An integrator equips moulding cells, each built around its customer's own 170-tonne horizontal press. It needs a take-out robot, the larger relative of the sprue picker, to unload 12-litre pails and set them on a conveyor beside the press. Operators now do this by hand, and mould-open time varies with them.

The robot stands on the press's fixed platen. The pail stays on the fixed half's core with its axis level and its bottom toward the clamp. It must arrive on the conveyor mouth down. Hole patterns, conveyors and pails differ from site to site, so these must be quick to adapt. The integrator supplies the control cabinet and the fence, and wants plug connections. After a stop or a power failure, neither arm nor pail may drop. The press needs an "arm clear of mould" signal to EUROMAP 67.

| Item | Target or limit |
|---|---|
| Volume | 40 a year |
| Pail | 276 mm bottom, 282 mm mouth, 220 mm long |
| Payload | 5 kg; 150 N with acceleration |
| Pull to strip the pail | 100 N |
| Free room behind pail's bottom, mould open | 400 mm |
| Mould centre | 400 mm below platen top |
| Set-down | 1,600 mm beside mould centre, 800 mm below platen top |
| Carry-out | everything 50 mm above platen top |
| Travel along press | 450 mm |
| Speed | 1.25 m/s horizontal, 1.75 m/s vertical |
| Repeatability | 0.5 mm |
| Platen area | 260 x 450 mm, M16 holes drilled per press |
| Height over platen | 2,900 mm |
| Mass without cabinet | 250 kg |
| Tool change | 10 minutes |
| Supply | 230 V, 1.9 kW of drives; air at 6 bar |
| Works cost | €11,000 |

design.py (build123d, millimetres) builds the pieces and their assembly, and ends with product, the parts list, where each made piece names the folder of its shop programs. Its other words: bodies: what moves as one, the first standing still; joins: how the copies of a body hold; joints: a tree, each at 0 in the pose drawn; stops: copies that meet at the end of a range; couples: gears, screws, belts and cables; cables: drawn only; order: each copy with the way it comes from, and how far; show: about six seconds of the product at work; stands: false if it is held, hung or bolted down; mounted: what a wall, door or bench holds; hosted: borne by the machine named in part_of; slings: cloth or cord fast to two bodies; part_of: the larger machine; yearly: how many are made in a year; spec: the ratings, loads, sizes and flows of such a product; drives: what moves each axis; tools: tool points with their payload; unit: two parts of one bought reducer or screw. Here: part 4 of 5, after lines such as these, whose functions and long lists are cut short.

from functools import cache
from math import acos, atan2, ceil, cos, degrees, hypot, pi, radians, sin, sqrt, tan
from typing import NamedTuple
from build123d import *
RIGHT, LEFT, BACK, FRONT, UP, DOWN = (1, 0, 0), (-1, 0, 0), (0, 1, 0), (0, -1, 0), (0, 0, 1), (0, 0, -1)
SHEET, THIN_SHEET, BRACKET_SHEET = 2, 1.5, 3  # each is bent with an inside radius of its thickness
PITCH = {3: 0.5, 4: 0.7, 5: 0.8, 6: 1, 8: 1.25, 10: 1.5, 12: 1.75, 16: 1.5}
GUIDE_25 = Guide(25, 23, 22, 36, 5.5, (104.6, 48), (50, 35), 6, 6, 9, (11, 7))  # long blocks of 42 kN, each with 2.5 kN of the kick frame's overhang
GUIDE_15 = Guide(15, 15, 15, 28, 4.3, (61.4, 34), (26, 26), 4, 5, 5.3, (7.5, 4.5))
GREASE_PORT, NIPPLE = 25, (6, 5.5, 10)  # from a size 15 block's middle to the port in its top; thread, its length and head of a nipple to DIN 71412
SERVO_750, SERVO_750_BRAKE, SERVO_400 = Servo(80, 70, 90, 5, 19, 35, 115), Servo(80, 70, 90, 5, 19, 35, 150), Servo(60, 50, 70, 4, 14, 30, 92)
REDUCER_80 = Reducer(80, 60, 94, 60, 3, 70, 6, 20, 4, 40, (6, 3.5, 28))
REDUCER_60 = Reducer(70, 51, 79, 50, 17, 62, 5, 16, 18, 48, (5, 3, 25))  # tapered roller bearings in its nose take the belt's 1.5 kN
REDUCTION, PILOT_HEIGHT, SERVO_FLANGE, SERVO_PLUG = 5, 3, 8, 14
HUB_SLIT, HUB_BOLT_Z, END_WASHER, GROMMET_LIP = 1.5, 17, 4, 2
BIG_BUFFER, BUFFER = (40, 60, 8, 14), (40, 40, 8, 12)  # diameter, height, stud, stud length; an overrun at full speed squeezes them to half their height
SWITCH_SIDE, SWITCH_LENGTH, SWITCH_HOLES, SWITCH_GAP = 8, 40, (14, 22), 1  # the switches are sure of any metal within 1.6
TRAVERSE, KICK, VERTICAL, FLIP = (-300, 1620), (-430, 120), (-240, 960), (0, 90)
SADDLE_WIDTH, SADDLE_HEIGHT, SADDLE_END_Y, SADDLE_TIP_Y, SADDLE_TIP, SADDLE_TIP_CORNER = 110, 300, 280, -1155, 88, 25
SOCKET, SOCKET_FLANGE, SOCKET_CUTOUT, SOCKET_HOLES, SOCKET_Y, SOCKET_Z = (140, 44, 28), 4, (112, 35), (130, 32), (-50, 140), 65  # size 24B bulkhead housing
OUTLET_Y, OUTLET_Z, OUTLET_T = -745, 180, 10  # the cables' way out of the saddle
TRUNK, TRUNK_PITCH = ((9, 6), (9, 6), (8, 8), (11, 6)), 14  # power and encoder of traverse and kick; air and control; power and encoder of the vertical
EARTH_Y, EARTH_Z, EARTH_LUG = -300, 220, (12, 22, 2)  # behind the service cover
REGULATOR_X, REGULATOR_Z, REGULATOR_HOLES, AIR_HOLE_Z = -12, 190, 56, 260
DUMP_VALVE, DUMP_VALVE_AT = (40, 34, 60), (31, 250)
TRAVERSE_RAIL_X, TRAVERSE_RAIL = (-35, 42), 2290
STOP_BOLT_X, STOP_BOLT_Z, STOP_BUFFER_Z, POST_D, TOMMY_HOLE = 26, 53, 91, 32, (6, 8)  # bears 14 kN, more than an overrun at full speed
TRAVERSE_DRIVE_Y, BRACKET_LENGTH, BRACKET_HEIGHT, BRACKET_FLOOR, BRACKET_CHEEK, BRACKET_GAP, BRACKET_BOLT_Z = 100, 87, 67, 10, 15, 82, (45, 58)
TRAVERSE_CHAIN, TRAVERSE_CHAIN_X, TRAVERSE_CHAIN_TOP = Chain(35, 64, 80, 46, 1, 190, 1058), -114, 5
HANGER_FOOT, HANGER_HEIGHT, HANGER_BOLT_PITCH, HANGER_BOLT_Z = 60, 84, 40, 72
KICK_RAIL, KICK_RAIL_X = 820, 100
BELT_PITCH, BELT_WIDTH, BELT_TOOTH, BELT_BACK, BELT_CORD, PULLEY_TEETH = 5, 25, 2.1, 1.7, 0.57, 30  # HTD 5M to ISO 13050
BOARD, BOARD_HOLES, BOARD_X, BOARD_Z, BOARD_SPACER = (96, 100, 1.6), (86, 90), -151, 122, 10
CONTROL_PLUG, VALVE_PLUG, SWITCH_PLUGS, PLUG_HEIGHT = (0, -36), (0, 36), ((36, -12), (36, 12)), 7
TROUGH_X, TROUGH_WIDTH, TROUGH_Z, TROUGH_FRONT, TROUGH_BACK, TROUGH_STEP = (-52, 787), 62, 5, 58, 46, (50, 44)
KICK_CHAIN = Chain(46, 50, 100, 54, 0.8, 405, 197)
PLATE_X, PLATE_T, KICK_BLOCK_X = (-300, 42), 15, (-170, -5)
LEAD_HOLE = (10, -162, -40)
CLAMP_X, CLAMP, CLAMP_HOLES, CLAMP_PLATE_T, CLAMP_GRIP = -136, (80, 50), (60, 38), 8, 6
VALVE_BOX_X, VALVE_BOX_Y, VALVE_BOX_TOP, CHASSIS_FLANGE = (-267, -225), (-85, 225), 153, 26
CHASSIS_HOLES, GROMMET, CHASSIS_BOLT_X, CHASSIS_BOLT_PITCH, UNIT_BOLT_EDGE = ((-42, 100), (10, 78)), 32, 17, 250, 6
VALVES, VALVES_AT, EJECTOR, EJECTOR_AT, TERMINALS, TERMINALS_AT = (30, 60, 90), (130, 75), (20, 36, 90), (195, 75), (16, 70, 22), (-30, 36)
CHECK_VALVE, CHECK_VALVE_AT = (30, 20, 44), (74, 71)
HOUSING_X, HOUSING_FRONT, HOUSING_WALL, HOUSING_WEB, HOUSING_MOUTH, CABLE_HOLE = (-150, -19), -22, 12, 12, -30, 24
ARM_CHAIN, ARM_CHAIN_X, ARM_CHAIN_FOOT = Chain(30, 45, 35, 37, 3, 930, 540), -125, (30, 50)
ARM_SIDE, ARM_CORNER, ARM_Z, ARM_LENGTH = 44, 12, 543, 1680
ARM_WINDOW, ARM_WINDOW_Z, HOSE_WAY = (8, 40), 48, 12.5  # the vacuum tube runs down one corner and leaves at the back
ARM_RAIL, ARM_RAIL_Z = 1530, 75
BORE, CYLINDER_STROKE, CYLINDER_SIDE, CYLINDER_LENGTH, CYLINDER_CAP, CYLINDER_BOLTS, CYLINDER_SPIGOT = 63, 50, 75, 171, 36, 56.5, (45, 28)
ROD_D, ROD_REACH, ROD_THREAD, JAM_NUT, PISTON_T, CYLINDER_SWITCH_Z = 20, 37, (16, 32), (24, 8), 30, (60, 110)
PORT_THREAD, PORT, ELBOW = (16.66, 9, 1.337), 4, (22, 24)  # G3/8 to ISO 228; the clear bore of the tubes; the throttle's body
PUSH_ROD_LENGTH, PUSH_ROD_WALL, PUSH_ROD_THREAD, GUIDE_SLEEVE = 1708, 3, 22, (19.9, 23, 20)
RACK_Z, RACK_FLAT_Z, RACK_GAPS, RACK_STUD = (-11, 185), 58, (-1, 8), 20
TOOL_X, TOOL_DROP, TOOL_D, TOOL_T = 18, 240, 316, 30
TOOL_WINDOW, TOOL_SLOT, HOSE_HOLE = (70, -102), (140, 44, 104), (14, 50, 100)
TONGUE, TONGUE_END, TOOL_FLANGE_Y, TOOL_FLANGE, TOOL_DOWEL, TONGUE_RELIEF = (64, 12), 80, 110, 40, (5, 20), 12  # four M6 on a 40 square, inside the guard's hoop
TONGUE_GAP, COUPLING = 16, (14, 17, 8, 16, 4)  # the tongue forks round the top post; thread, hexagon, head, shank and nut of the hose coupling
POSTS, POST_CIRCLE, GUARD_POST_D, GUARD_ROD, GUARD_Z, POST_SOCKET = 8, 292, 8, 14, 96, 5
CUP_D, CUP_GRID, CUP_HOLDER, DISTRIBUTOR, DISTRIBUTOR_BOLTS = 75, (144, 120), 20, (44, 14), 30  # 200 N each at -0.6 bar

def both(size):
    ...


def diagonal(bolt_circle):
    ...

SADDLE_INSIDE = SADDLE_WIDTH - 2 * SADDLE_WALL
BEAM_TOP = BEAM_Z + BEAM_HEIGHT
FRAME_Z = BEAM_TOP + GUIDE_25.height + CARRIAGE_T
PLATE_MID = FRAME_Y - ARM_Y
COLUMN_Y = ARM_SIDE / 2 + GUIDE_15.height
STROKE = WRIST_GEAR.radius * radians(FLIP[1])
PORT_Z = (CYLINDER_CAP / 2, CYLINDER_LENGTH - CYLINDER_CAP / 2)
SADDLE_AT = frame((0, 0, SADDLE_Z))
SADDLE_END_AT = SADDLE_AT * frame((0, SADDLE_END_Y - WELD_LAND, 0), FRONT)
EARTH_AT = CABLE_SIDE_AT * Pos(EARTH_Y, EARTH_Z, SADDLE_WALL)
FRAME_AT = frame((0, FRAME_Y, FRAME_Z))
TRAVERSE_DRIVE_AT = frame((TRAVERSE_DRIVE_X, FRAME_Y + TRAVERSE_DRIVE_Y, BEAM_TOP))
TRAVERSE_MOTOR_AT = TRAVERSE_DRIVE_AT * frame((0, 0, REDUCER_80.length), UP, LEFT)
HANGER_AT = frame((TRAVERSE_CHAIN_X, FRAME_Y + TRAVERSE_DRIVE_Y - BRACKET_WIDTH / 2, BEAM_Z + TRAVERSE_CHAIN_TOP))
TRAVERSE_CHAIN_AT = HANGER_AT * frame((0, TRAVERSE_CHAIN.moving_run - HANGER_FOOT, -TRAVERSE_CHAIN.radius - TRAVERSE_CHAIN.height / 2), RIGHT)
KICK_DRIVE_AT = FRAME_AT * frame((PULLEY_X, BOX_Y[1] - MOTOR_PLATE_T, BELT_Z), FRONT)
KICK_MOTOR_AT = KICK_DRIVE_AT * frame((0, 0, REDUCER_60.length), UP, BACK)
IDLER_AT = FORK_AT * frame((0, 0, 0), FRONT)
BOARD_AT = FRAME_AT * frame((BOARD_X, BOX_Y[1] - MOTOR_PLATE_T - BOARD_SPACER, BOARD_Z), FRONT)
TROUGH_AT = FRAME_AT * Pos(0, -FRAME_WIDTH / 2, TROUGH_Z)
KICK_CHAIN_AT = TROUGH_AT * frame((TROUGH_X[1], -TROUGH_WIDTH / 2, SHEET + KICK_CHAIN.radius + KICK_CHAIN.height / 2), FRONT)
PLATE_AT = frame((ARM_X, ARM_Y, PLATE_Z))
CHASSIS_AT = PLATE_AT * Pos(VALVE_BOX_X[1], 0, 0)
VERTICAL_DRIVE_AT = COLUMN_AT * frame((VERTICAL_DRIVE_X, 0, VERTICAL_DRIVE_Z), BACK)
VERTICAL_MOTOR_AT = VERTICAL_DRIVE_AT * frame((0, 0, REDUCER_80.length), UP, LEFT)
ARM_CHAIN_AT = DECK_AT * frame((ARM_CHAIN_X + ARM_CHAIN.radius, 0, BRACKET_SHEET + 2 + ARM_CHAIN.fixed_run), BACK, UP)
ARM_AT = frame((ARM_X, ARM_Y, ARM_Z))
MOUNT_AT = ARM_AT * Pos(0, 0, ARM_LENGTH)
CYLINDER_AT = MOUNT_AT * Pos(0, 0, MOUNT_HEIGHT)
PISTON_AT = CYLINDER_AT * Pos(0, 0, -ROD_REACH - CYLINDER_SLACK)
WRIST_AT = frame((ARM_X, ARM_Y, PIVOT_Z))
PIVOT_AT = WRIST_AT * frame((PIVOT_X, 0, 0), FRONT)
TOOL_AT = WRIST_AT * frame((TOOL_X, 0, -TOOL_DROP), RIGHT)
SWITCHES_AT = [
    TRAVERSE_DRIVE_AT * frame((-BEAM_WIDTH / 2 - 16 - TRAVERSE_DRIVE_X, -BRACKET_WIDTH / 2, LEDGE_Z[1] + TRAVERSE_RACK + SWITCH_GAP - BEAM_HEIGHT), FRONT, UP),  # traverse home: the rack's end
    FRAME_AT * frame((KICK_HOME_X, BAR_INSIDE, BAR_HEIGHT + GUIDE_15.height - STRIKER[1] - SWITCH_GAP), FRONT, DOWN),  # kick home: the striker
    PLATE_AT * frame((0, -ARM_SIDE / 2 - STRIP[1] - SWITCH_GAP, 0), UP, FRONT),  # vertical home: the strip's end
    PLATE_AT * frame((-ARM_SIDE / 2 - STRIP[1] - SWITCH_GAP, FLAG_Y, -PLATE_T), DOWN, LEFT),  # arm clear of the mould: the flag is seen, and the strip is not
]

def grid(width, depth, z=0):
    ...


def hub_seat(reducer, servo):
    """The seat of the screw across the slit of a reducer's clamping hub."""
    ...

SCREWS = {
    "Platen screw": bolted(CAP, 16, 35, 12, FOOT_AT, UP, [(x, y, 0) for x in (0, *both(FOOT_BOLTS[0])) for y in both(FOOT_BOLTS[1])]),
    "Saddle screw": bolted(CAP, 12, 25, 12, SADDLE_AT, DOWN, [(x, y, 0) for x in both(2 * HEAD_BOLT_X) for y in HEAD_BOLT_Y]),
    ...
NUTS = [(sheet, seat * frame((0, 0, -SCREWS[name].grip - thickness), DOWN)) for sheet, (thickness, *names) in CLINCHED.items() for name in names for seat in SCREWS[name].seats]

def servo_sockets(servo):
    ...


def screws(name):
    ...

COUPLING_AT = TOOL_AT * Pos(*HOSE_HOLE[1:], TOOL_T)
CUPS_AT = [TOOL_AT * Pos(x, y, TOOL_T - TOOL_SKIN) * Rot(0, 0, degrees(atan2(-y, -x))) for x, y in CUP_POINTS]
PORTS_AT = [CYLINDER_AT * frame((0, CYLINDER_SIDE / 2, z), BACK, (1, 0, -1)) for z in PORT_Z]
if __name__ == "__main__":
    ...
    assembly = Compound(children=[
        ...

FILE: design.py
        *screws("Front plate screw"),  # Front plate screw
        *screws("Kick stop screw"),  # Kick stop screw
        *screws("Motor plate screw"),  # Motor plate screw
        *screws("Kick reducer screw"),  # Kick reducer screw
        *screws("Kick servo screw"),  # Kick servo screw
        *screws("Kick hub screw"),  # Kick hub screw
        *screws("Pulley screw"),  # Pulley screw
        *screws("Tension screw"),  # Tension screw
        *screws("Lock screw"),  # Lock screw
        *screws("Board screw"),  # Board screw
        *screws("Box top screw"),  # Box top screw
        *screws("Box side screw"),  # Box side screw
        *screws("Trough screw"),  # Trough screw
        *screws("Trough chain screw"),  # Trough chain screw
        *screws("Deck chain screw"),  # Deck chain screw
        *screws("Kick block screw"),  # Kick block screw
        *screws("Belt clamp screw"),  # Belt clamp screw
        *screws("Striker screw"),  # Striker screw
        *screws("Column screw"),  # Column screw
        *screws("Housing foot screw"),  # Housing foot screw
        *screws("Housing screw"),  # Housing screw
        *screws("Vertical block screw"),  # Vertical block screw
        *screws("Vertical reducer screw"),  # Vertical reducer screw
        *screws("Vertical servo screw"),  # Vertical servo screw
        *screws("Housing cover screw"),  # Housing cover screw
        *screws("Deck screw"),  # Deck screw
        *screws("Chain foot screw"),  # Chain foot screw
        *screws("Foot chain screw"),  # Foot chain screw
        *screws("Arm chain screw"),  # Arm chain screw
        *screws("Near hood screw"),  # Near hood screw
        *screws("Far hood screw"),  # Far hood screw
        *screws("Chassis screw"),  # Chassis screw
        *screws("Valve cover screw"),  # Valve cover screw
        *screws("Valve screw"),  # Valve screw
        *screws("Check valve screw"),  # Check valve screw
        *screws("Ejector screw"),  # Ejector screw
        *screws("Terminal screw"),  # Terminal screw
        *screws("Arm rail screw"),  # Arm rail screw
        *screws("Arm rack screw"),  # Arm rack screw
        *screws("Strip screw"),  # Strip screw
        *screws("Flag screw"),  # Flag screw
        *screws("Dog screw"),  # Dog screw
        *screws("Mount screw"),  # Mount screw
        *screws("Cylinder screw"),  # Cylinder screw
        *screws("Collar screw"),  # Collar screw
        *screws("Tie screw"),  # Tie screw
        *screws("Wrist cover screw"),  # Wrist cover screw
        *screws("Fork screw"),  # Fork screw
        *screws("Stop screw"),  # Stop screw
        *screws("Jam screw"),  # Jam screw
        *screws("Tool screw"),  # Tool screw
        *screws("Post screw"),  # Post screw
        *screws("Cup screw"),  # Cup screw
        *screws("Distributor screw"),  # Distributor screw
        *screws("Switch screw"),  # Switch screw
    ])


# ---------------------------------------------------------------- product

STEEL, SHEET_STEEL, TEMPERED, ALLOY, EXTRUSION = "mild steel S235", "steel DC01", "alloy steel 42CrMo4", "aluminium 6061-T6", "aluminium 6063-T6"
BLUE, DARK_BLUE, GREY, BLACK, SILVER = "#2a9fd0 paint", "#174a86 paint", "#b4b0a8 paint", "#26272a paint", "aluminium"
MADE = {
    "Foot": (STEEL, BLUE), "Pedestal": (STEEL, BLUE), "Head plate": (STEEL, BLUE),
    "Saddle sole": (STEEL, DARK_BLUE), "Saddle clamp side": (STEEL, DARK_BLUE), "Saddle cable side": (STEEL, DARK_BLUE), "Saddle belly": (STEEL, DARK_BLUE),
    "Saddle end": (STEEL, DARK_BLUE), "Saddle top": (STEEL, DARK_BLUE), "Service cover": (SHEET_STEEL, "#77776f paint"), "Chain tray": (SHEET_STEEL, DARK_BLUE),
    "Traverse beam": (EXTRUSION, SILVER), "End plate": (ALLOY, SILVER), "Stop block": (ALLOY, SILVER), "Buffer post": ("free-cutting steel 11SMnPb30", "blackened steel"),
    "Traverse carriage": (ALLOY, SILVER), "Drive bracket": (ALLOY, BLACK), "Mesh shim": (SHEET_STEEL, "blackened steel"), "Traverse pinion": ("steel C45", "blackened steel"), "Chain hanger": (SHEET_STEEL, BLACK),
    "Near kick bar": (ALLOY, BLUE), "Far kick bar": (ALLOY, BLUE), "Front plate": (ALLOY, BLUE), "Kick stop": (ALLOY, BLACK), "Motor plate": (ALLOY, BLACK),
    "Idler fork": (ALLOY, BLACK), "Idler": (ALLOY, SILVER), "IO board": ("FR4", "green plastic"), "Rear box": (SHEET_STEEL, GREY), "Rear box side": (SHEET_STEEL, GREY),
    "Chain trough": (SHEET_STEEL, BLUE), "Kick carriage": (ALLOY, SILVER), "Belt clamp": (ALLOY, SILVER), "Striker": (ALLOY, SILVER), "Column": (ALLOY, BLACK),
    "Drive housing": (ALLOY, BLACK), "Housing cover": (SHEET_STEEL, "#3c3c3a paint"), "Vertical pinion": ("steel C45", "blackened steel"), "Chain deck": (SHEET_STEEL, BLUE),
    "Chain foot": (SHEET_STEEL, BLUE), "Carriage hood": (SHEET_STEEL, BLUE), "Valve chassis": (SHEET_STEEL, "#77776f paint"), "Valve cover": (SHEET_STEEL, GREY),
    "Vertical arm": (EXTRUSION, SILVER), "Switch strip": (ALLOY, SILVER), "Arm flag": (ALLOY, SILVER), "Arm dog": (ALLOY, SILVER), "Cylinder mount": (ALLOY, SILVER), "Push rod": (ALLOY, SILVER),
    "Collar": (ALLOY, SILVER), "Barrel": (ALLOY, BLUE), "Wrist rack": (TEMPERED, "blackened steel"), "Wrist housing": (ALLOY, BLUE), "Wrist cover": ("aluminium 5052-H32", SILVER),
    "Sector": (TEMPERED, "blackened steel"), "Pivot": (TEMPERED, "blackened steel"), "Wrist bracket": (ALLOY, SILVER), "Tool plate": (ALLOY, SILVER),
    "Centring ring": ("acetal (POM)", "#dcdcde plastic"), "Guard post": (ALLOY, SILVER), "Guard ring": (ALLOY, SILVER), "Guide sleeve": ("acetal (POM)", "#dcdcde plastic"),
    "Idler spacer": ("free-cutting steel 11SMnPb30", "blackened steel"),
}


def thread(d, start, end, male=False, pitch=None):
    return {"male": male, "d": d, "pitch": pitch or PITCH[d], "from": list(start), "to": list(end)}


def bought(name, material, finish, grams=None, **more):
    return {"bought": name, "material": material, "finish": finish, **({"grams": grams} if grams else {}), **more}


def block_threads(guide):
    return [thread(guide.screw, (x, y, guide.height), (x, y, guide.height - guide.thread)) for x in both(guide.holes[0]) for y in both(guide.holes[1])]


def reducer_threads(reducer, servo):
    return [thread(reducer.screw, (x, y, 0), (x, y, 12)) for x, y in diagonal(reducer.bolt_circle)] + [thread(servo.screw, (x, y, reducer.length), (x, y, reducer.length - 12)) for x, y in diagonal(servo.bolt_circle)]


def shaft_thread(reducer):
    return [thread(reducer.screw, (0, 0, -reducer.shaft_length), (0, 0, 16 - reducer.shaft_length))]


def hub_thread(reducer, servo):
    seat, d = hub_seat(reducer, servo), servo.screw
    return [thread(d, *[[round(v, 2) for v in (seat * Pos(0, 0, -depth)).position] for depth in (d - 1 + HUB_SLIT / 2, 3 * d)])]


def stud(d, length, pitch=None):
    return [thread(d, (0, 0, 0), (0, 0, -length), True, pitch)]

PLANNED = {
    "Buffer post": {"threads": stud(*BIG_BUFFER[2:])}, "Stop block": {"threads": [thread(BIG_BUFFER[2], (0, 0, STOP_BUFFER_Z), (0, -BIG_BUFFER[3], STOP_BUFFER_Z))]},
    "Wrist rack": {"threads": [thread(ROD_THREAD[0], (0, 0, RACK_Z[1]), (0, 0, RACK_Z[1] + RACK_STUD), True)]}, "Push rod": {"threads": [thread(ROD_THREAD[0], (0, 0, 0), (0, 0, PUSH_ROD_THREAD))]},
}
TRAVERSE_GUIDE = f"linear ball guide size {GUIDE_25.size}, rail {TRAVERSE_RAIL}, long low blocks of 42 kN"
KICK_GUIDE, ARM_GUIDE = (f"linear ball guide size {GUIDE_15.size}, rail {length}, blocks greased from the top" for length in (KICK_RAIL, ARM_RAIL))
LARGE_REDUCER, SMALL_REDUCER = "planetary reducer size 80, 5:1, 110 N m, clamping hub", "planetary reducer size 60, 5:1, 40 N m, tapered roller output bearings for 3200 N radial, clamping hub"
TRAVERSE_SERVO = "AC servo motor 230 V 750 W, 2.39 N m, 3000 rpm, thermal protector, absolute encoder"
KICK_SERVO = "AC servo motor 230 V 400 W, 1.27 N m, 3000 rpm, thermal protector, absolute encoder"
VERTICAL_SERVO = "AC servo motor 230 V 750 W, 2.39 N m, 3000 rpm, thermal protector, absolute encoder, 24 V spring brake 3.2 N m"
AIR_CYLINDER = "air cylinder ISO 15552, 63 x 50, 10 bar, adjustable cushions, rod bearing and wiper, two 24 V PNP position switches"
CHAIN_BLUE = "#2a9fd0 plastic"
BOUGHT = {
    "Saddle dowel": {"bought": "ISO2338 10x30"}, "Idler pin": {"bought": "ISO2338 10x50"}, "Bar dowel": {"bought": "ISO2338 8x24"}, "Tool dowel": {"bought": "ISO2338 5x20"},
    "Beam dowel": {"bought": "ISO2338 10x20"}, "Datum pin": {"bought": "ISO2338 6x20"}, "Barrel dowel": {"bought": "ISO2338 4x12"}, "Clinch nut": {"bought": "CLINCH M4"},
    "Post sleeve": bought("flanged spacer sleeve 4.2 x 6 x 13", "aluminium", "aluminium"),
    "Idler inner ring": {"bought": "BEARING 6000"}, "Idler outer ring": {"bought": "BEARING 6000"},
    "Rack bush": bought("oiled sintered bronze bush ISO 2795, 20 x 26 x 30", "phosphor bronze", "bronze"), "Pivot bush": bought("oiled sintered bronze flanged bush ISO 2795, 20 x 26 x 32", "phosphor bronze", "bronze"),
    "Stop pad": bought("hardened rest button 12 x 2, shank 6 x 8", "steel", "blackened steel"),
    "Flip cylinder": bought(AIR_CYLINDER, "aluminium", "aluminium", 1400, threads=[
        *(thread(8, (x, y, 0), (x, y, 16)) for x, y, _ in grid(CYLINDER_BOLTS, CYLINDER_BOLTS)),
        *(thread(PORT_THREAD[0], (0, CYLINDER_SIDE / 2, z), (0, CYLINDER_SIDE / 2 - PORT_THREAD[1] - 3, z), pitch=PORT_THREAD[2]) for z in PORT_Z)]),
    "Piston": bought(AIR_CYLINDER, "steel", "chrome", 550, threads=stud(*ROD_THREAD)), "Jam nut": {"bought": "ISO4035 M16x1.5"},
    "Grease nipple": bought("grease nipple DIN 71412 A M6", "steel", "zinc steel", threads=stud(*NIPPLE[:2])),
    "Idler shim": bought("shim ring 10 x 14 x 1", "steel", "steel"), "Sector key": bought("parallel key DIN 6885 B 6 x 6 x 20", "steel", "steel"),
    "Pinion washer": bought("shaft end washer 6.4 x 28 x 4", "steel", "blackened steel"), "Pulley washer": bought("shaft end washer 5.3 x 25 x 4", "steel", "blackened steel"),
    "Pinion key": bought("parallel key DIN 6885 A 6 x 6 x 28", "steel", "steel"), "Pulley key": bought("parallel key DIN 6885 A 5 x 5 x 25", "steel", "steel"),
    "Power socket": bought("heavy connector size 24B, keyed bulkhead socket, 24 poles and earth, 400 V 16 A", "aluminium", "grey paint", 260),
    "Signal socket": bought("heavy connector size 24B, keyed bulkhead socket, 64 poles, 10 A", "aluminium", "grey paint", 260),
    "Cord grip": bought("split cable entry frame size 24B, cord grip for 8 cables", "PA6", "black plastic"),
    "Earth lug": bought("toothed earth ring terminal M6, 4 mm2", "brass", "nickel"), "Edge strip": bought("clip-on edge grommet strip for 1.5 sheet", "PA6", "black plastic"),
    "Filter regulator": bought("air filter regulator G1/4, 10 bar, with gauge and 24 V pressure switch", "aluminium", "#3c3c3a plastic", 380),
    "Dump valve": bought("lockable 3/2 dump and soft-start valve G1/4, 24 V 2 W, vents when its coil is off", "aluminium", "#3c3c3a plastic", 260),
    "Hose coupling": bought("push-in bulkhead union for 6 tube, M14 x 1", "brass", "nickel", threads=stud(COUPLING[0], COUPLING[3], 1)),
    "Coupling nut": bought("bulkhead nut M14 x 1", "brass", "nickel", threads=[thread(COUPLING[0], (0, 0, 0), (0, 0, COUPLING[4]), pitch=1)]),
    "Grommet": bought("grommet 32", "rubber EPDM", "black rubber"), "Cable bush": bought("push-in cable bush 24", "PA6", "black plastic"),
    "Traverse rail": bought(TRAVERSE_GUIDE, "steel", "steel", 7350), "Traverse block": bought(TRAVERSE_GUIDE, "steel", "steel", 570, threads=block_threads(GUIDE_25)),
    "Kick rail": bought(KICK_GUIDE, "steel", "steel", 1190), "Kick block": bought(KICK_GUIDE, "steel", "steel", 180, threads=block_threads(GUIDE_15)),
    "Arm rail": bought(ARM_GUIDE, "steel", "steel", 2220), "Vertical block": bought(ARM_GUIDE, "steel", "steel", 180, threads=block_threads(GUIDE_15)),
    "Traverse rack": bought("hardened rack module 2, 24 x 24 x 1998", "steel", "blackened steel", 8050), "Arm rack": bought("hardened rack module 1.5, 15 x 15 x 1282", "steel", "steel", 1980),
    "Traverse buffer": bought("cellular polyurethane buffer 40 x 60 on a steel plate, M8 stud", "TPU", "black rubber", threads=stud(*BIG_BUFFER[2:])),
    "Buffer": bought("cellular polyurethane buffer 40 x 40 on a steel plate, M8 stud", "TPU", "black rubber", threads=stud(*BUFFER[2:])),
    "Reducer": bought(LARGE_REDUCER, "steel", "#3c3c3a paint", 1350, threads=reducer_threads(REDUCER_80, SERVO_750)),
    "Reducer input": bought(LARGE_REDUCER, "steel", "steel", 300, threads=hub_thread(REDUCER_80, SERVO_750)), "Reducer output": bought(LARGE_REDUCER, "steel", "steel", 450, threads=shaft_thread(REDUCER_80)),
    "Kick reducer": bought(SMALL_REDUCER, "steel", "#3c3c3a paint", 1000, threads=reducer_threads(REDUCER_60, SERVO_400)),
    "Kick reducer input": bought(SMALL_REDUCER, "steel", "steel", 130, threads=hub_thread(REDUCER_60, SERVO_400)), "Kick reducer output": bought(SMALL_REDUCER, "steel", "steel", 270, threads=shaft_thread(REDUCER_60)),
    "Traverse servo": bought(TRAVERSE_SERVO, "steel", BLACK, 1900), "Traverse rotor": bought(TRAVERSE_SERVO, "steel", "steel", 500),
    "Kick servo": bought(KICK_SERVO, "steel", BLACK, 900), "Kick rotor": bought(KICK_SERVO, "steel", "steel", 200),
    "Vertical servo": bought(VERTICAL_SERVO, "steel", BLACK, 2600), "Vertical rotor": bought(VERTICAL_SERVO, "steel", "steel", 500),
    "Pulley": bought("timing pulley HTD 5M, 30 teeth, for a 25 belt, bore 16 with keyway", "steel", "blackened steel"),
    "Belt": bought("toothed belt HTD 5M x 25, steel cords, cut to 2190", "TPU", "black rubber"),
    "Clamp plate": bought("belt clamp plate HTD 5M x 25", "aluminium", "aluminium", threads=[thread(5, (x, y, 0), (x, y, -CLAMP_PLATE_T - BELT_BACK - BELT_TOOTH)) for x in both(CLAMP_HOLES[0]) for y in both(CLAMP_HOLES[1])]),
    "Traverse chain": bought("energy chain 35 x 64, radius 80, end links with strain relief combs", "PA6", CHAIN_BLUE),
    "Kick chain": bought("energy chain 46 x 50, radius 100, end links with strain relief combs", "PA6", CHAIN_BLUE),
    "Arm chain": bought("energy chain 30 x 45, radius 35, end links with strain relief combs", "PA6", CHAIN_BLUE),
    "Board spacer": bought("hexagon spacer M3 x 10, male and female", "brass", "brass", threads=[*stud(3, 6), thread(3, (0, 0, BOARD_SPACER), (0, 0, BOARD_SPACER - 7))]),
    "Valve island": bought("valve island 24 V 4 W: 5/3 wrist valve with two coils and vented centre, bistable vacuum valve, blow-off valve", "aluminium", "grey plastic", 360),
    "Check valve": bought("double pilot-operated check valve with hand release, for 6 tube", "aluminium", "aluminium", 70),
    "Ejector": bought("vacuum ejector 60 Nl/min with filter, non-return valve and 24 V vacuum switch", "PA6", "grey plastic", 90),
    "Terminal strip": bought("plug-in terminal strip 24 V, 14 poles", "PA6", "green plastic", 35),
    "Elbow fitting": bought("push-in swivel elbow with exhaust throttle, G3/8 to 6", "brass", "nickel", 60, threads=stud(*PORT_THREAD)),
    "Vacuum cup": bought("flat vacuum cup 75 with support ribs, on a side-port holder M5", "silicone", "black rubber", threads=[thread(5, (0, 0, 0), (0, 0, -7))]),
    "Distributor": bought("vacuum distributor, 1 to 4 push-in ports", "aluminium", "aluminium", 50, threads=[thread(4, (x, 0, 0), (x, 0, -8)) for x in both(DISTRIBUTOR_BOLTS)]),
    "Proximity switch": bought("inductive proximity switch 8 x 8 x 40, 2 mm on all metals, 24 V PNP, M8 plug", "zinc", "nickel", 12),
    "Pail": bought("moulded pail, 12 litres", "PP", "#6b645c plastic", prop=True),
}


def named(piece, *numbers):
    """Copies of a piece: the given ones, all of a set of screws, or else the only one."""
    return [f"{piece}-{n}" for n in numbers or (range(1, len(SCREWS[piece].seats) + 1) if piece in SCREWS else [1])]


def copies(*pieces):
    return [name for piece in pieces for name in (named(piece) if isinstance(piece, str) else named(*piece))]


def put(way, travel, *pieces):
    return {"put": copies(*pieces), "from": list(way), "travel": travel}


def drive_in(*sets):
    """The steps that drive these screws, one for each way that they point."""
    steps = []
    for name in copies(*sets):
        piece, number = name.rsplit("-", 1)
        s = SCREWS[piece]
        way = [round(v, 3) for v in Plane(s.seats[int(number) - 1]).z_dir]
        if not steps or steps[-1]["from"] != way or not steps[-1]["put"][-1].startswith(piece):
            steps.append({"put": [], "from": way, "travel": s.length + 1})
        steps[-1]["put"].append(name)
    return steps


def drive_under(name, lift):
    """Screws under an overhang come in from the nearer end."""
    return [{"put": [copy], "path": [[0, 0, lift], [0, 200 if seat.position.Y > 0 else -200, 0]]} for copy, seat in zip(named(name), SCREWS[name].seats)]


def hub_screw(name, k):
    return {**drive_in((name, k))[0], "travel": 50}


def group(name, way, travel, *steps):
    return [{"group": name, "steps": list(steps)}, {"put": ["@" + name], "from": list(way), "travel": travel}]


def nuts(*sheets):
    return [f"Clinch nut-{k + 1}" for k, (host, _) in enumerate(NUTS) if host in sheets]


def press_nuts(sheet):
    """The sheet on the bench, and its nuts pressed in."""
    ways = [[round(v) for v in Plane(place).z_dir] for host, place in NUTS if host == sheet]
    return [{"put": copies(sheet)}, *({"put": [nut], "from": way, "travel": 5} for nut, way in zip(nuts(sheet), ways))]


def with_nuts(sheet, way, travel):
    return group(sheet.lower(), way, travel, *press_nuts(sheet))


def laid(piece):
    return {"put": copies(piece), "in_place": "threaded"}


def switch(k, way):
    return [put(way, 12, ("Proximity switch", k)), *drive_in(("Switch screw", 2 * k - 1, 2 * k))]


def point(at, *local):
    return [round(v, 2) for v in (at * Pos(*local)).position]


def slide(name, on, moves, at, axis, travel):
    return {"name": name, "type": "slide", "on": on, "moves": moves, "at": point(at, 0, 0, 0), "axis": list(axis), "range": list(travel)}


def hinge(name, on, moves, at):
    return {"name": name, "type": "hinge", "on": on, "moves": moves, "at": point(at, 0, 0, 0), "axis": [round(v) for v in Plane(at).z_dir]}


def servo_drive(joint, by, torque, radius, speed, **more):
    """Force at the slide from the servo's rated and peak torque, through a reducer and gearing of 94%."""
    force = torque * REDUCTION * 0.94 * 1000 / radius
    return {"joint": joint, "by": copies(*by), "rated": round(force), "peak": round(3 * force), "speed": speed, **more}


AIR_BAR, PISTON_TRAVEL = 6, (0, round(STROKE, 2))
PISTON_FORCE = round(0.9 * AIR_BAR / 10 * pi / 4 * BORE ** 2)  # lifting the tool, less a tenth for seals, bushes and teeth

ORDER = [
    {"put": copies("Foot")}, put(UP, 40, "Pedestal"), put(UP, 40, "Head plate"), *drive_under("Platen screw", 60), put(UP, 25, ("Saddle dowel", 1, 2)),
    *group("saddle", UP, 40, {"put": copies("Saddle sole")}, put(LEFT, 20, "Saddle cable side"), put(RIGHT, 120, "Saddle end"), put(RIGHT, 120, "Saddle belly"), put(RIGHT, 20, "Saddle clamp side"), put(UP, 20, "Saddle top")),
    *drive_under("Saddle screw", -45), put(LEFT, 30, "Power socket", "Signal socket", "Cord grip"), *drive_in("Socket screw"), put(RIGHT, 110, "Earth lug"), *drive_in("Earth screw"),
    put(BACK, 20, ("Cable bush", 2)), put(BACK, 30, "Filter regulator"), *drive_in("Regulator screw"), put(BACK, 30, "Dump valve"), *drive_in("Dump valve screw"),
    *with_nuts("Chain tray", LEFT, 20), *drive_in("Tray screw"), *group("beam", UP, 20, {"put": copies("Traverse beam")}, put(DOWN, 15, ("Beam dowel", 1, 2))), *drive_in("Beam screw"),
    put(UP, 20, ("Traverse rail", 1, 2)), *drive_in("Traverse rail screw"), put(UP, 60, "Traverse rack"), *drive_in("Traverse rack screw"),
    put(FRONT, 700, ("Traverse block", 2, 4)), put(FRONT, 520, ("Traverse block", 1, 3)), put(UP, 40, "Traverse carriage"), *drive_in("Traverse block screw"),
    *group("near end", FRONT, 20, {"put": copies(("End plate", 1))}, put(FRONT, 20, ("Stop block", 1)), *drive_in(("Stop block screw", 1, 2))),
    *group("far end", BACK, 20, {"put": copies(("End plate", 2))}, put(BACK, 20, ("Stop block", 2)), *drive_in(("Stop block screw", 3, 4))),
    *drive_in("End plate screw"), put(BACK, 20, ("Buffer post", 1)), put(BACK, 20, ("Traverse buffer", 1)), put(FRONT, 20, ("Traverse buffer", 2)),
    put(LEFT, 10, "Mesh shim"), *group("traverse drive", LEFT, 40, {"put": copies("Drive bracket")}, put(UP, 110, ("Reducer", 1), ("Reducer input", 1), ("Reducer output", 1)), *drive_in("Traverse reducer screw"),
           put(RIGHT, 8, ("Pinion key", 1)), put(DOWN, 45, "Traverse pinion"), put(DOWN, 10, ("Pinion washer", 1)), *drive_in(("Pinion screw", 1)),
           put(UP, 40, "Traverse servo", "Traverse rotor"), *drive_in("Traverse servo screw"), hub_screw("Hub screw", 1), *switch(1, FRONT), *with_nuts("Chain hanger", FRONT, 20), *drive_in("Hanger screw")),
    *drive_in("Drive bracket screw"), laid("Traverse chain"), *drive_in("Tray chain screw", "Hanger chain screw"),
    put(UP, 15, ("Bar dowel", 1, 2, 3, 4)), *group("far bar", UP, 20, {"put": copies("Far kick bar")}, *switch(2, FRONT)), put(UP, 20, "Near kick bar"), *drive_in("Kick bar screw"),
    put(UP, 20, ("Kick rail", 1, 2)), *drive_in("Kick rail screw"), put(RIGHT, 380, ("Kick block", 1, 3)), put(RIGHT, 200, ("Kick block", 2, 4)),
    put(FRONT, 20, ("Kick stop", 1, 2)), *drive_in("Kick stop screw"), put(RIGHT, 15, ("Buffer", 1)), put(LEFT, 15, ("Buffer", 2)), put(RIGHT, 15, ("Datum pin", 1, 2)), put(RIGHT, 20, "Front plate"), *drive_in("Front plate screw"),
    *group("kick drive", UP, 100, {"put": copies("Motor plate")}, put(FRONT, 55, "Kick reducer", "Kick reducer input", "Kick reducer output"), *drive_in("Kick reducer screw"),
           put(RIGHT, 8, "Pulley key"), put(BACK, 40, "Pulley"), put(BACK, 20, "Pulley washer"), *drive_in("Pulley screw"), put(FRONT, 35, "Kick servo", "Kick rotor"), *drive_in("Kick servo screw"), hub_screw("Kick hub screw", 1),
           put(FRONT, 10, ("Board spacer", 1, 2, 3, 4)), put(FRONT, 10, "IO board"), *drive_in("Board screw")),
    *drive_in("Motor plate screw"),
    *group("idler", UP, 60, {"put": copies("Idler")}, put(BACK, 12, ("Idler inner ring", 1), ("Idler outer ring", 1)), put(FRONT, 30, "Idler spacer"), put(FRONT, 12, ("Idler inner ring", 2), ("Idler outer ring", 2)),
           put(BACK, 5, ("Idler shim", 1)), put(FRONT, 5, ("Idler shim", 2)), put(RIGHT, 50, "Idler fork"), put(BACK, 55, "Idler pin")),
    laid("Belt"), *drive_in("Tension screw", "Lock screw"), *with_nuts("Chain trough", FRONT, 20), *drive_in("Trough screw"),
    *group("kick carriage", UP, 150, {"put": copies("Kick carriage")}, put(DOWN, 20, ("Datum pin", 3, 4)), put(DOWN, 20, "Striker"), *drive_in("Striker screw"), put(UP, 130, "Column"), *drive_in("Column screw"),
           put(UP, 170, "Drive housing"), put(LEFT, 15, ("Cable bush", 3)), *drive_in("Housing screw", "Housing foot screw"), put(DOWN, 80, ("Vertical block", 1)), put(UP, 80, ("Vertical block", 2)), *drive_in("Vertical block screw"),
           put(BACK, 8, ("Grease nipple", 5, 6))),
    *drive_in("Kick block screw"), put(UP, 8, ("Grease nipple", 1, 2, 3, 4)), *switch(3, UP), *switch(4, DOWN), put(LEFT, 220, "Belt clamp"), {"put": copies("Clamp plate"), "path": [[0, 0, -18], [0, 55, 0], [0, 0, -60]]}, *drive_in("Belt clamp screw"),
    *group("vertical drive", BACK, 70, {"put": copies(("Reducer", 2), ("Reducer input", 2), ("Reducer output", 2))}, put(RIGHT, 8, ("Pinion key", 2)),
           put(BACK, 40, "Vertical servo", "Vertical rotor"), *drive_in("Vertical servo screw"), hub_screw("Hub screw", 2)), *drive_in("Vertical reducer screw"), put(DOWN, 15, ("Buffer", 3)), put(UP, 15, ("Buffer", 4)),
    *group("arm", UP, 1400, {"put": copies("Vertical arm")}, put(BACK, 20, "Arm rail"), *drive_in("Arm rail screw"), put(BACK, 40, "Arm rack"), *drive_in("Arm rack screw"), put(FRONT, 10, "Switch strip"), *drive_in("Strip screw"),
           put(LEFT, 10, "Arm flag"), *drive_in("Flag screw"), put(BACK, 20, ("Arm dog", 2)), *drive_in(("Dog screw", 4, 5, 6)), put(UP, 10, "Cylinder mount"), *drive_in("Mount screw")),
    put(BACK, 20, ("Arm dog", 1)), *drive_in(("Dog screw", 1, 2, 3)),
    put(FRONT, 60, "Vertical pinion"), put(FRONT, 40, ("Pinion washer", 2)), *drive_in(("Pinion screw", 2)), put(FRONT, 20, "Housing cover"), *drive_in("Housing cover screw"),
    *group("flip drive", UP, PUSH_ROD_LENGTH + 70, {"put": copies("Flip cylinder", "Piston")}, put(BACK, 12, ("Elbow fitting", 1, 2)), put(DOWN, 35, "Jam nut"),
           *group("push rod", DOWN, 25, {"put": copies("Push rod")}, put(DOWN, PUSH_ROD_LENGTH, ("Guide sleeve", 2)), put(DOWN, PUSH_ROD_LENGTH, ("Guide sleeve", 1)))),
    *drive_in("Cylinder screw"), put(DOWN, 25, "Collar"), *drive_in("Collar screw"),
    *group("wrist", DOWN, 80, {"put": copies("Wrist housing")}, put(RIGHT, 10, ("Stop pad", 1)), put(UP, 10, ("Stop pad", 2)),
           *group("barrel", UP, 10, {"put": copies("Barrel")}, put(DOWN, 35, ("Rack bush", 1)), put(UP, 35, ("Rack bush", 2)), put(DOWN, 10, ("Barrel dowel", 1, 2)), put(UP, 10, ("Barrel dowel", 3, 4))),
           put(UP, 155, "Wrist rack"), put(RIGHT, 60, "Sector"), *group("pivot", FRONT, 105, {"put": copies("Pivot")}, put(RIGHT, 8, "Sector key")),
           put(BACK, 55, ("Pivot bush", 1)), put(FRONT, 55, ("Pivot bush", 2)), put(RIGHT, 10, "Wrist cover"), *drive_in("Wrist cover screw")),
    *drive_in("Tie screw"), put(RIGHT, 45, "Wrist bracket"), *drive_in("Fork screw", "Stop screw", "Jam screw"),
    # The tool goes on and off whole, by its four screws and the hose coupling.
    {"group": "tool", "steps": [
        {"put": copies("Tool plate")}, put(RIGHT, 25, ("Tool dowel", 1, 2)), put(RIGHT, 20, "Hose coupling"), put(LEFT, 30, "Coupling nut"), put(LEFT, 30, ("Vacuum cup", 1, 2, 3, 4)), *drive_in("Cup screw"),
        put(LEFT, 30, "Distributor"), *drive_in("Distributor screw"), *group("guard", RIGHT, 10, {"put": copies("Guard ring")}, put(LEFT, 10, ("Guard post", *range(1, POSTS + 1)))),
        put(LEFT, 10, "Centring ring"), put(LEFT, 35, ("Post sleeve", *range(1, POSTS + 1))), *drive_in("Post screw")]},
    {"put": ["@tool"], "path": [[-TONGUE[1] - 10, 0, 0], [0, 0, -100]]}, *drive_in("Tool screw"),
    *with_nuts("Carriage hood", UP, 50), *drive_in("Near hood screw", "Far hood screw"),
    *group("valves", UP, 20, *press_nuts("Valve chassis"), put(LEFT, 10, ("Grommet", 1, 2)), put(LEFT, 40, "Valve island", "Check valve", "Ejector", "Terminal strip"), *drive_in("Valve screw", "Check valve screw", "Ejector screw", "Terminal screw")),
    *drive_in("Chassis screw"), *with_nuts("Chain deck", UP, 20), *drive_in("Deck screw"), put(UP, 20, "Cable bush"), *with_nuts("Chain foot", UP, 20), *drive_in("Chain foot screw"),
    laid("Kick chain"), *drive_in("Trough chain screw", "Deck chain screw"), laid("Arm chain"), *drive_in("Foot chain screw"), {**drive_in("Arm chain screw")[0], "travel": 40},
    put(LEFT, 50, "Valve cover"), *drive_in("Valve cover screw"),
    *group("rear box", FRONT, 200, {"put": copies("Rear box")}, put(LEFT, 10, "Rear box side"), put(BACK, 125, "Edge strip")), *drive_in("Box top screw", "Box side screw"),
    put(RIGHT, 10, "Service cover"), *drive_in("Cover screw"), put(LEFT, 40, "Pail"),
]

BODIES = {
    "base": copies("Foot"),
    "kick frame": copies(("Traverse block", 1, 2, 3, 4), "Traverse carriage", "Drive bracket", "Mesh shim", ("Bar dowel", 1, 2, 3, 4), ("Reducer", 1), "Traverse servo", "Chain hanger", "Near kick bar", "Far kick bar", "Front plate", ("Datum pin", 1, 2), ("Kick rail", 1, 2), ("Kick stop", 1, 2),
                         ("Buffer", 1, 2), "Motor plate", "Kick reducer", "Kick servo", "Belt", "Idler fork", "Idler pin", ("Idler inner ring", 1, 2), "Idler spacer", ("Idler shim", 1, 2), ("Board spacer", 1, 2, 3, 4), "IO board",
                         "Rear box", "Rear box side", "Edge strip", "Chain trough", "Kick chain", ("Proximity switch", 1, 2), ("Switch screw", 1, 2, 3, 4), "Traverse block screw", "Drive bracket screw", "Traverse reducer screw",
                         "Traverse servo screw", "Hanger screw", "Hanger chain screw", "Kick bar screw", "Kick rail screw", "Front plate screw", "Kick stop screw", "Motor plate screw", "Kick reducer screw",
                         "Kick servo screw", "Tension screw", "Lock screw", "Board screw", "Box top screw", "Box side screw", "Trough screw", "Trough chain screw") + nuts("Chain hanger", "Chain trough"),
    "kick carriage": copies(("Kick block", 1, 2, 3, 4), "Kick carriage", "Belt clamp", "Clamp plate", "Striker", "Column", ("Buffer", 3, 4), "Drive housing", "Housing cover", ("Reducer", 2), "Vertical servo", ("Vertical block", 1, 2), "Chain deck", ("Cable bush", 1, 3),
                            "Chain foot", "Arm chain", "Carriage hood", "Valve chassis", "Valve cover", ("Grommet", 1, 2), "Valve island", "Check valve", "Ejector", "Terminal strip", ("Proximity switch", 3, 4), ("Switch screw", 5, 6, 7, 8),
                            "Deck chain screw", "Kick block screw", "Belt clamp screw", "Striker screw", "Column screw", "Housing foot screw", "Housing screw", "Vertical block screw", "Vertical reducer screw",
                            "Vertical servo screw", "Housing cover screw", "Deck screw", "Chain foot screw", "Foot chain screw", "Near hood screw", "Far hood screw", "Chassis screw", "Valve cover screw",
                            "Valve screw", "Check valve screw", "Ejector screw", "Terminal screw", ("Datum pin", 3, 4), ("Grease nipple", 1, 2, 3, 4, 5, 6)) + nuts("Chain deck", "Chain foot", "Carriage hood", "Valve chassis"),
    "arm": copies("Vertical arm", "Arm rail", "Arm rack", "Switch strip", "Arm flag", ("Arm dog", 1, 2), "Cylinder mount", "Flip cylinder", ("Elbow fitting", 1, 2), "Collar", "Barrel",
                  ("Barrel dowel", 1, 2, 3, 4), ("Rack bush", 1, 2), "Wrist housing", ("Pivot bush", 1, 2), ("Stop pad", 1, 2), "Wrist cover", "Arm chain screw", "Arm rail screw", "Arm rack screw", "Strip screw",
                  "Flag screw", "Dog screw", "Mount screw", "Cylinder screw", "Collar screw", "Tie screw", "Wrist cover screw"),
    "tool": copies("Wrist bracket", "Sector", "Pivot", "Sector key", ("Tool dowel", 1, 2), "Tool plate", "Hose coupling", "Coupling nut", "Centring ring", ("Guard post", *range(1, POSTS + 1)), ("Post sleeve", *range(1, POSTS + 1)),
                   "Guard ring", ("Vacuum cup", 1, 2, 3, 4), "Distributor", "Pail", "Fork screw", "Stop screw", "Jam screw", "Tool screw", "Post screw", "Cup screw", "Distributor screw"),
    "piston": copies("Piston", "Jam nut", "Push rod", ("Guide sleeve", 1, 2), "Wrist rack"),
    "traverse pinion": copies("Traverse pinion", ("Reducer output", 1), ("Pinion key", 1), ("Pinion washer", 1), ("Pinion screw", 1)),
    "traverse rotor": copies("Traverse rotor", ("Reducer input", 1), ("Hub screw", 1)),
    "pulley": copies("Pulley", "Kick reducer output", "Pulley key", "Pulley washer", "Pulley screw"),
    "kick rotor": copies("Kick rotor", "Kick reducer input", "Kick hub screw"),
    "idler": copies("Idler", ("Idler outer ring", 1, 2)),
    "vertical pinion": copies("Vertical pinion", ("Reducer output", 2), ("Pinion key", 2), ("Pinion washer", 2), ("Pinion screw", 2)),
    "vertical rotor": copies("Vertical rotor", ("Reducer input", 2), ("Hub screw", 2)),
}

# Pedestal and saddle are MAG welded, the rear box and the tool's guard TIG welded.
WELDS = [("Foot", "Pedestal"), ("Pedestal", "Head plate"), ("Rear box", "Rear box side"), *((("Guard post", k + 1), "Guard ring") for k in range(POSTS)),
         *((side, plate) for side in ("Saddle cable side", "Saddle clamp side") for plate in ("Saddle sole", "Saddle belly", "Saddle end", "Saddle top"))]
JOINS = [[*copies(a, b), "weld"] for a, b in WELDS] + [[*copies(a, b), "press"] for a, b in (
    *((("Saddle dowel", k), "Head plate") for k in (1, 2)), *((("Tool dowel", k), "Tool plate") for k in (1, 2)), ("Idler pin", "Idler fork"), (("Cable bush", 1), "Chain deck"), (("Cable bush", 2), "Saddle end"),
    (("Cable bush", 3), "Drive housing"), *((("Bar dowel", k), "Traverse carriage") for k in (1, 2, 3, 4)), *((("Clinch nut", k + 1), sheet) for k, (sheet, _) in enumerate(NUTS)),
    *((("Idler outer ring", k), "Idler") for k in (1, 2)), *((("Idler inner ring", k), "Idler pin") for k in (1, 2)),
    *((("Beam dowel", k), "Traverse beam") for k in (1, 2)), (("Datum pin", 1), "Near kick bar"), (("Datum pin", 2), "Far kick bar"), *((("Datum pin", k), "Kick carriage") for k in (3, 4)),
    *((("Barrel dowel", k), "Barrel") for k in (1, 2, 3, 4)), *((("Rack bush", k), "Barrel") for k in (1, 2)), *((("Guide sleeve", k), "Push rod") for k in (1, 2)),
    *(((piece, k), "Wrist housing") for piece in ("Pivot bush", "Stop pad") for k in (1, 2)))] + [
    [*copies(a, b), "clamp"] for a, b in ((("Reducer input", 1), "Traverse rotor"), (("Reducer input", 2), "Vertical rotor"), ("Kick reducer input", "Kick rotor"), ("Edge strip", "Rear box"))]


def via(body, at, *stations):
    """Points of a cable, each a place and a heading as seen from that origin."""
    return [[body, point(at, *p), [round(v, 3) for v in ((at * Pos(*way)).position - at.position).normalized()]] for p, way in stations]


def through_chain(chain, at, fixed, moving, outward, across):
    r = chain.radius + outward
    return via(fixed, at, ((-chain.fixed_run, -r, across), RIGHT), ((0, -r, across), RIGHT), ((r, 0, across), BACK)) + via(moving, at, ((0, r, across), LEFT), ((-chain.moving_run, r, across), LEFT))


def trunk(lane, row, start):
    """From the saddle's inside, out through the cord grip and along the traverse chain, until it rises behind the carriage."""
    across, outward = (lane - 1.5) * TRUNK_PITCH, (0.5 - row) * TRUNK_PITCH
    x, y, z, inner, outer = TRAVERSE_CHAIN_X + across, OUTLET_Y + across, OUTLET_Z - outward, -SADDLE_INSIDE / 2, -SADDLE_WIDTH / 2 - OUTLET_T
    turn, rise = outer - x, 45 - outward
    return [*start(inner + turn), *via("base", SADDLE_AT, ((inner + turn, -300, z - 45), FRONT), ((inner + turn, y + turn, z), FRONT), ((inner, y, z), LEFT), ((outer, y, z), LEFT), ((x, y + turn, z - 8), (0, 1, -0.4))),
            *through_chain(TRAVERSE_CHAIN, TRAVERSE_CHAIN_AT, "base", "kick frame", outward, across),
            *via("kick frame", HANGER_AT, ((across, -HANGER_FOOT - 8 - rise, 45 - TRAVERSE_CHAIN.height / 2), UP))]


def from_socket(lane, row):
    y = SOCKET_Y[row] + 20 * (1.5 - lane)
    return lambda x: via("base", SADDLE_AT, ((-SADDLE_INSIDE / 2 + 6, y, SOCKET_Z), RIGHT), ((x, y - x - SADDLE_INSIDE / 2 - 10, SOCKET_Z + 10 + 14 * row), FRONT))


def from_dump_valve(x):
    return via("base", SADDLE_END_AT, ((DUMP_VALVE_AT[0] - DUMP_VALVE[1] / 2, AIR_HOLE_Z, -28), LEFT), ((REGULATOR_X, AIR_HOLE_Z, -2), UP), ((REGULATOR_X, AIR_HOLE_Z, 30), UP))


def to_signal_socket(across, up, y):
    """Through the bush in the saddle's end, beside the air tube."""
    x, z = REGULATOR_X + across, AIR_HOLE_Z + up
    return via("base", SADDLE_END_AT, ((x, z, -8), UP), ((x, z, 12), UP)) + via("base", SADDLE_AT, ((-12, SOCKET_Y[1] + y, SOCKET_Z + 40), DOWN), ((-SADDLE_INSIDE / 2 + 6, SOCKET_Y[1] + y, SOCKET_Z), LEFT))


def to_servo(body, at, servo, row):
    out, z = servo.flange / 2 + SERVO_PLUG, servo_sockets(servo)[row]
    return via(body, at, ((out, 0, z), LEFT))


def along_kick(across, outward):
    """Into the trough's open end and along the kick chain."""
    y, z = -TROUGH_WIDTH / 2 - across, SHEET + KICK_CHAIN.height / 2 - outward
    return via("kick frame", TROUGH_AT, ((-76, 22 - across, z), FRONT), ((TROUGH_X[0] + 10, y, z), RIGHT)) + through_chain(KICK_CHAIN, KICK_CHAIN_AT, "kick frame", "kick carriage", outward, across)


def to_board(plug):
    return via("kick frame", FRAME_AT, ((-114, -70, -12), UP), ((-114, -70, BOARD_Z + plug[1] - 40), UP)) + via("kick frame", BOARD_AT, ((*plug, BOARD[2] + PLUG_HEIGHT), DOWN))


def up_the_arm(y, z, outward, across):
    """From the valve box through the drive housing, and over the arm's chain to the cylinder mount."""
    x, (hole_y, hole_z) = ARM_CHAIN_X - outward, CHASSIS_HOLES[1]
    return [*via("kick carriage", PLATE_AT, ((VALVE_BOX_X[1] - 22, y, z), FRONT if y > hole_y else BACK), ((VALVE_BOX_X[1] + 4, hole_y + across, hole_z + outward), RIGHT),
                 ((HOUSING_X[0] + 4, hole_y + across, hole_z + outward), RIGHT), ((x, across, hole_z + 50), UP)),
            *through_chain(ARM_CHAIN, ARM_CHAIN_AT, "kick carriage", "arm", outward, across)]


def turn_up(outward, across, y):
    """Out of the arm chain's end link, and up again beside it."""
    x, z = ARM_CHAIN_X + 2 * ARM_CHAIN.radius + outward, (MOUNT_AT.inverse() * ARM_CHAIN_AT).position.Z - ARM_CHAIN.moving_run
    return via("arm", MOUNT_AT, ((x, (across + y) / 2, z - abs(y - across) / 2), BACK if y > 0 else FRONT), ((x, y, z), UP))


def cable(d, finish, *stretches):
    return {"d": d, "finish": finish, "through": [p for stretch in stretches for p in stretch]}


def from_switch(body, k):
    return via(body, SWITCHES_AT[k], ((SWITCH_LENGTH, 0, SWITCH_SIDE / 2), RIGHT))


LEAD, TUBE = "black rubber", "#1c1c1e plastic"
VALVE_FACE, EJECTOR_FACE = VALVES_AT[0] - VALVES[1] / 2, EJECTOR_AT[0] - EJECTOR[1] / 2
TO_TERMINALS = via("kick carriage", CHASSIS_AT, ((4, CHASSIS_HOLES[0][0], CHASSIS_HOLES[0][1] - 4), LEFT), ((-24, CHASSIS_HOLES[0][0], 70), DOWN), ((-12, CHASSIS_HOLES[0][0], TERMINALS_AT[1] + TERMINALS[2] / 2), DOWN))
# Supplies, all from the floor cabinet with its isolator, fuses and encoder batteries, which is left out; the robot's cables end at the saddle's two sockets.
#   230 V three-phase from each servo amplifier, power socket: traverse 4.4 A (13 A peak), kick 2.5 A (7.5 A), vertical 4.4 A (13 A).
#     Screened chain cable 4 x 1 mm2 with earth, rated 15 A, 9 across, or 11 with the brake pair; it bends at 7.5 diameters or more.
#   Earth: the power socket's earth goes to the lug in the saddle, and by each motor cable to that motor and the carriage that it is bolted to.
#   24 V 0.5 A for the vertical brake, from that amplifier's brake output, in a pair of the vertical motor cable.
#   5 V 0.2 A and the serial line of each absolute encoder, from its amplifier, signal socket.
#   24 V 2 A for the IO board, in the control cable with four valve commands and the switches' signals, signal socket.
#     The board drives the vacuum and blow-off coils, and feeds the vacuum switch, the cylinder's two switches and four proximity switches: two directly, the rest by the valve cable and the terminal strip.
#   24 V 0.5 A through the safety relay, signal socket: the dump valve's coil, and by the control cable and the board both coils of the wrist valve.
#   The pressure switch of the filter regulator goes straight to the signal socket.
#   Air at 6 bar, 190 Nl/min at most: filter regulator, dump valve, valve island; from there through the check valves to both ends of the flip cylinder, and to the ejector, whose vacuum goes to the four cups.
#   The stop buttons of pendant and press open the cabinet's two-channel safety relay, which makes a stop of category 1 (IEC 60204-1):
#     the amplifiers brake all three axes at peak torque, within 0.15 s and 100 mm; after 0.3 s the relay takes their torque off and drops the vertical brake.
#     Without mains or with a fault, each amplifier shorts its motor through its dynamic brake.
#     The relay at once cuts the wrist's coils and vents the air. The check valves then hold the wrist where it is, and the ejector's non-return valve keeps the part on the cups.
#     If only the 24 V fails, the wrist is held likewise, and the bistable vacuum valve stays as it was.
#   The robot works inside the cell's fence, whose gate is in the same stop circuit; racks, belt and guides have no guards of their own.
CABLES = [
    *(cable(d, LEAD, trunk(0, row, from_socket(0, row)), via("kick frame", FRAME_AT, ((-172 - 12 * row, 10, -40), BACK), ((-186 - 12 * row, TRAVERSE_DRIVE_Y, 40), UP)), to_servo("kick frame", TRAVERSE_MOTOR_AT, SERVO_750, row))
      for row, d in enumerate(TRUNK[0])),
    *(cable(d, LEAD, trunk(1, row, from_socket(1, row)), via("kick frame", FRAME_AT, ((-121, -68 - 14 * row, -12), UP), ((-116, -100 - 20 * row, 70), UP), ((-138, -127 - 30 * row, 101), LEFT)), to_servo("kick frame", KICK_MOTOR_AT, SERVO_400, row))
      for row, d in enumerate(TRUNK[1])),
    *(cable(d, LEAD, trunk(3, row, from_socket(3, row)), via("kick frame", FRAME_AT, ((-76, -72 - 16 * row, -14), UP)), along_kick(10 - 20 * row, 8),
            via("kick carriage", PLATE_AT, ((-200 + 10 * row, -85, 140), BACK), ((-190 + 10 * row, 200, 125), BACK), ((-145, COLUMN_Y + REDUCER_80.length + servo_sockets(SERVO_750_BRAKE)[row], 85), (0.6, 0, -1))),
            to_servo("kick carriage", VERTICAL_MOTOR_AT, SERVO_750_BRAKE, row)) for row, d in enumerate(TRUNK[3])),
    cable(TRUNK[2][1], LEAD, trunk(2, 1, from_socket(2, 1)), to_board(CONTROL_PLUG)),
    cable(4, "green plastic", via("base", SADDLE_AT, ((-SADDLE_INSIDE / 2 + 6, SOCKET_Y[0] - 48, SOCKET_Z + 8), RIGHT), ((-24, SOCKET_Y[0] - 56, SOCKET_Z + 36), UP)), via("base", EARTH_AT, ((60, -12, 6), (-1, 0.4, 0)), ((EARTH_LUG[1], 0, 3), LEFT))),
    cable(3, LEAD, via("base", SADDLE_END_AT, ((REGULATOR_X, REGULATOR_Z + 48, -26), BACK)), to_signal_socket(0, -6, 45)),
    cable(3, LEAD, via("base", SADDLE_END_AT, ((DUMP_VALVE_AT[0] - DUMP_VALVE[1] / 2, AIR_HOLE_Z + 12, -22), LEFT)), to_signal_socket(2, 6, 36)),
    cable(TRUNK[2][0], TUBE, via("base", SADDLE_END_AT, ((REGULATOR_X + 20, REGULATOR_Z, -26), RIGHT), ((DUMP_VALVE_AT[0] + 4, DUMP_VALVE_AT[1] - DUMP_VALVE[2] / 2, -26), BACK))),
    cable(TRUNK[2][0], TUBE, trunk(2, 0, from_dump_valve), via("kick frame", FRAME_AT, ((-84, -104, -24), (0.3, -1, 1))), along_kick(10, -8),
          via("kick carriage", PLATE_AT, ((-196, -95, 120), BACK), ((VALVE_BOX_X[1] + 2, CHASSIS_HOLES[0][0], CHASSIS_HOLES[0][1] + 6), LEFT), ((VALVE_BOX_X[1] - 26, -10, 112), BACK), ((VALVE_BOX_X[1] - 22, VALVE_FACE, 110), BACK))),
    cable(7, LEAD, via("kick frame", BOARD_AT, ((*VALVE_PLUG, BOARD[2] + PLUG_HEIGHT), UP)), via("kick frame", FRAME_AT, ((-108, -92, 110), DOWN), ((-110, -88, -8), DOWN), ((-92, -108, -34), (1, -1, 0)), ((-76, -130, -6), (0, -0.5, 1))), along_kick(-10, -8),
          via("kick carriage", PLATE_AT, ((-192, -85, 106), BACK)), TO_TERMINALS),

    cable(3, LEAD, from_switch("kick frame", 0), via("kick frame", FRAME_AT, ((-92, 20, -28), FRONT)), to_board(SWITCH_PLUGS[0])),
    cable(3, LEAD, from_switch("kick frame", 1), via("kick frame", FRAME_AT, ((190, 100, -19), (-1, -1, 0)), ((80, -20, -5), (-1, -1, 0)), ((0, -40, -6), LEFT), ((-60, -40, -7), LEFT), ((-96, -52, -24), LEFT)), to_board(SWITCH_PLUGS[1])),
    cable(3, LEAD, from_switch("kick carriage", 2), via("kick carriage", PLATE_AT, ((-16, -82, 4), LEFT), ((-130, -66, 6), LEFT), ((-166, -46, 50), UP), ((-196, -44, 92), LEFT)), TO_TERMINALS),
    cable(3, LEAD, from_switch("kick carriage", 3), via("kick carriage", PLATE_AT, ((-146, -38, -30), LEFT), ((*LEAD_HOLE[1:], -PLATE_T), UP), ((*LEAD_HOLE[1:], 50), UP), ((-196, -41, 92), LEFT)), TO_TERMINALS),
    *(cable(3, LEAD, via("kick carriage", CHASSIS_AT, *start, ((x, TERMINALS_AT[0] + TERMINALS[1] / 2, TERMINALS_AT[1]), FRONT)))
      for x, start in ((-8, [((-8, VALVE_FACE, 36), FRONT)]), (-14, [((-14, EJECTOR_AT[0], 30), (0, -1, -1)), ((-14, EJECTOR_FACE, 23), FRONT), ((-14, VALVE_FACE - 10, 23), FRONT)]))),
    *(cable(6, TUBE, via("kick carriage", CHASSIS_AT, ((-12, VALVES_AT[0] + VALVES[1] / 2, z), BACK), ((-12, EJECTOR_FACE, z), BACK))) for z in (100, 60)),
    *(cable(6, TUBE, via("kick carriage", CHASSIS_AT, ((-22, VALVE_FACE, z), FRONT), ((-22, CHECK_VALVE_AT[0] + CHECK_VALVE[1] / 2, z), FRONT))) for z in (78, 64)),
    *(cable(6, TUBE, up_the_arm(CHECK_VALVE_AT[0] - CHECK_VALVE[1] / 2, 78 - 14 * k, 0, -7 * k), turn_up(0, -7 * k, 46 + 10 * k), via("arm", at, ((0, 2 * ELBOW[1], ELBOW[1] / 2), FRONT), ((0, ELBOW[1], ELBOW[1] / 2), FRONT)))
      for k, at in enumerate(PORTS_AT)),
    cable(6, TUBE, via("kick carriage", CHASSIS_AT, ((-12, EJECTOR_AT[0], EJECTOR_AT[1] + EJECTOR[2] / 2), UP), ((-14, VALVES_AT[0], 138), FRONT)), up_the_arm(VALVE_FACE - 50, 98, 0, 7),
          via("arm", MOUNT_AT, ((-50, 28, 30), (0.4, 1, 0)), ((-18, 52, 50), (1, 0, 0.6)), ((HOSE_WAY, 34, 58), (0.2, -1, -0.4)), ((HOSE_WAY, HOSE_WAY, 24), DOWN), ((HOSE_WAY, HOSE_WAY, 0), DOWN)),
          via("arm", ARM_AT, ((HOSE_WAY, HOSE_WAY, ARM_WINDOW_Z + 20), DOWN), ((HOSE_WAY, 25, ARM_WINDOW_Z - 8), (0, 0.7, -1)), ((HOSE_WAY, 38, 0), (-0.1, 0.1, -1))),
          via("arm", WRIST_AT, ((-6, 52, 85), (0, 0.5, -1)), ((12, 84, 8), (1, 0, -1))),
          via("tool", TOOL_AT, ((78, 190, TOOL_T + 14), FRONT), ((HOSE_HOLE[1] + 4, HOSE_HOLE[2] + 24, TOOL_T + 32), FRONT)), via("tool", COUPLING_AT, ((0, 0, COUPLING[2]), DOWN))),
    cable(6, TUBE, via("tool", COUPLING_AT, ((0, 0, -COUPLING[3]), DOWN)), via("tool", TOOL_AT, ((42, 80, 4), (-0.5, -1, 0)), ((16, 52, 12), (-1, -1, 0.3)), ((0, DISTRIBUTOR[0] / 2, 19), FRONT))),
    *(cable(3, LEAD, up_the_arm(TERMINALS_AT[0] + 10, TERMINALS_AT[1] + TERMINALS[2] / 2, 6, 8 * k - 4), turn_up(6, 8 * k - 4, -44 - 4 * k),
            via("arm", CYLINDER_AT, ((-16, -CYLINDER_SIDE / 2 - 12, z - 24), (1, 0, 1)), ((0, -CYLINDER_SIDE / 2, z - 8), (0, 1, 1)))) for k, z in enumerate(CYLINDER_SWITCH_Z)),
    *(cable(4, TUBE, via("tool", at, ((CUP_HOLDER / 2 + 8, 0, -8), RIGHT), ((hypot(*CUP_GRID) / 2 - 27, 0, -8), RIGHT))) for at in CUPS_AT),
]

product = {
    "name": "Three-axis take-out robot",
    "yearly": 40,
    "part_of": "injection moulding machine",
    "stands": False,
    "mounted": copies("Foot", "Platen screw"),
    "pieces": {
        **{name: {"folder": name.lower().replace(" ", "_"), "material": material, "finish": finish, **PLANNED.get(name, {})} for name, (material, finish) in MADE.items()},
        **BOUGHT,
        **{name: {"bought": f"{s.kind} M{s.d}x{s.length}", **({"hosted": True} if name == "Platen screw" else {})} for name, s in SCREWS.items()},
    },
    "bodies": BODIES,
    "joins": JOINS,
    "joints": [
        slide("traverse", "base", "kick frame", FRAME_AT * Pos(0, 0, BEAM_TOP + GUIDE_25.rail_height - FRAME_Z), BACK, TRAVERSE),
        slide("kick", "kick frame", "kick carriage", PLATE_AT * Pos(0, PLATE_MID, -PLATE_T), RIGHT, KICK),
        slide("vertical", "kick carriage", "arm", PLATE_AT * Pos(0, ARM_SIDE / 2, 0), UP, VERTICAL),
        slide("piston", "arm", "piston", PISTON_AT, DOWN, PISTON_TRAVEL),
        {**hinge("wrist", "arm", "tool", PIVOT_AT), "range": list(FLIP)},
        hinge("traverse pinion", "kick frame", "traverse pinion", TRAVERSE_DRIVE_AT), hinge("traverse rotor", "kick frame", "traverse rotor", TRAVERSE_MOTOR_AT),
        hinge("pulley", "kick frame", "pulley", KICK_DRIVE_AT), hinge("kick rotor", "kick frame", "kick rotor", KICK_MOTOR_AT), hinge("idler", "kick frame", "idler", IDLER_AT),
        hinge("vertical pinion", "kick carriage", "vertical pinion", VERTICAL_DRIVE_AT), hinge("vertical rotor", "kick carriage", "vertical rotor", VERTICAL_MOTOR_AT),
    ],
    "stops": [
        *({"joint": "traverse", "at": at, "between": copies("Traverse carriage", ("Traverse buffer", k + 1))} for k, at in enumerate(TRAVERSE)),
        *({"joint": "kick", "at": at, "between": copies("Striker", ("Buffer", k + 1))} for k, at in enumerate(KICK)),
        *({"joint": "vertical", "at": at, "between": copies(("Arm dog", 2 - k), ("Buffer", 4 - k))} for k, at in enumerate(VERTICAL)),
        # The piston presses the fork's stop screws onto the pads, which takes up the teeth's backlash.
        *({"joint": joint, "at": at, "between": copies(("Stop screw", k + 1), ("Stop pad", k + 1))} for joint, travel in (("wrist", FLIP), ("piston", PISTON_TRAVEL)) for k, at in enumerate(travel)),
    ],
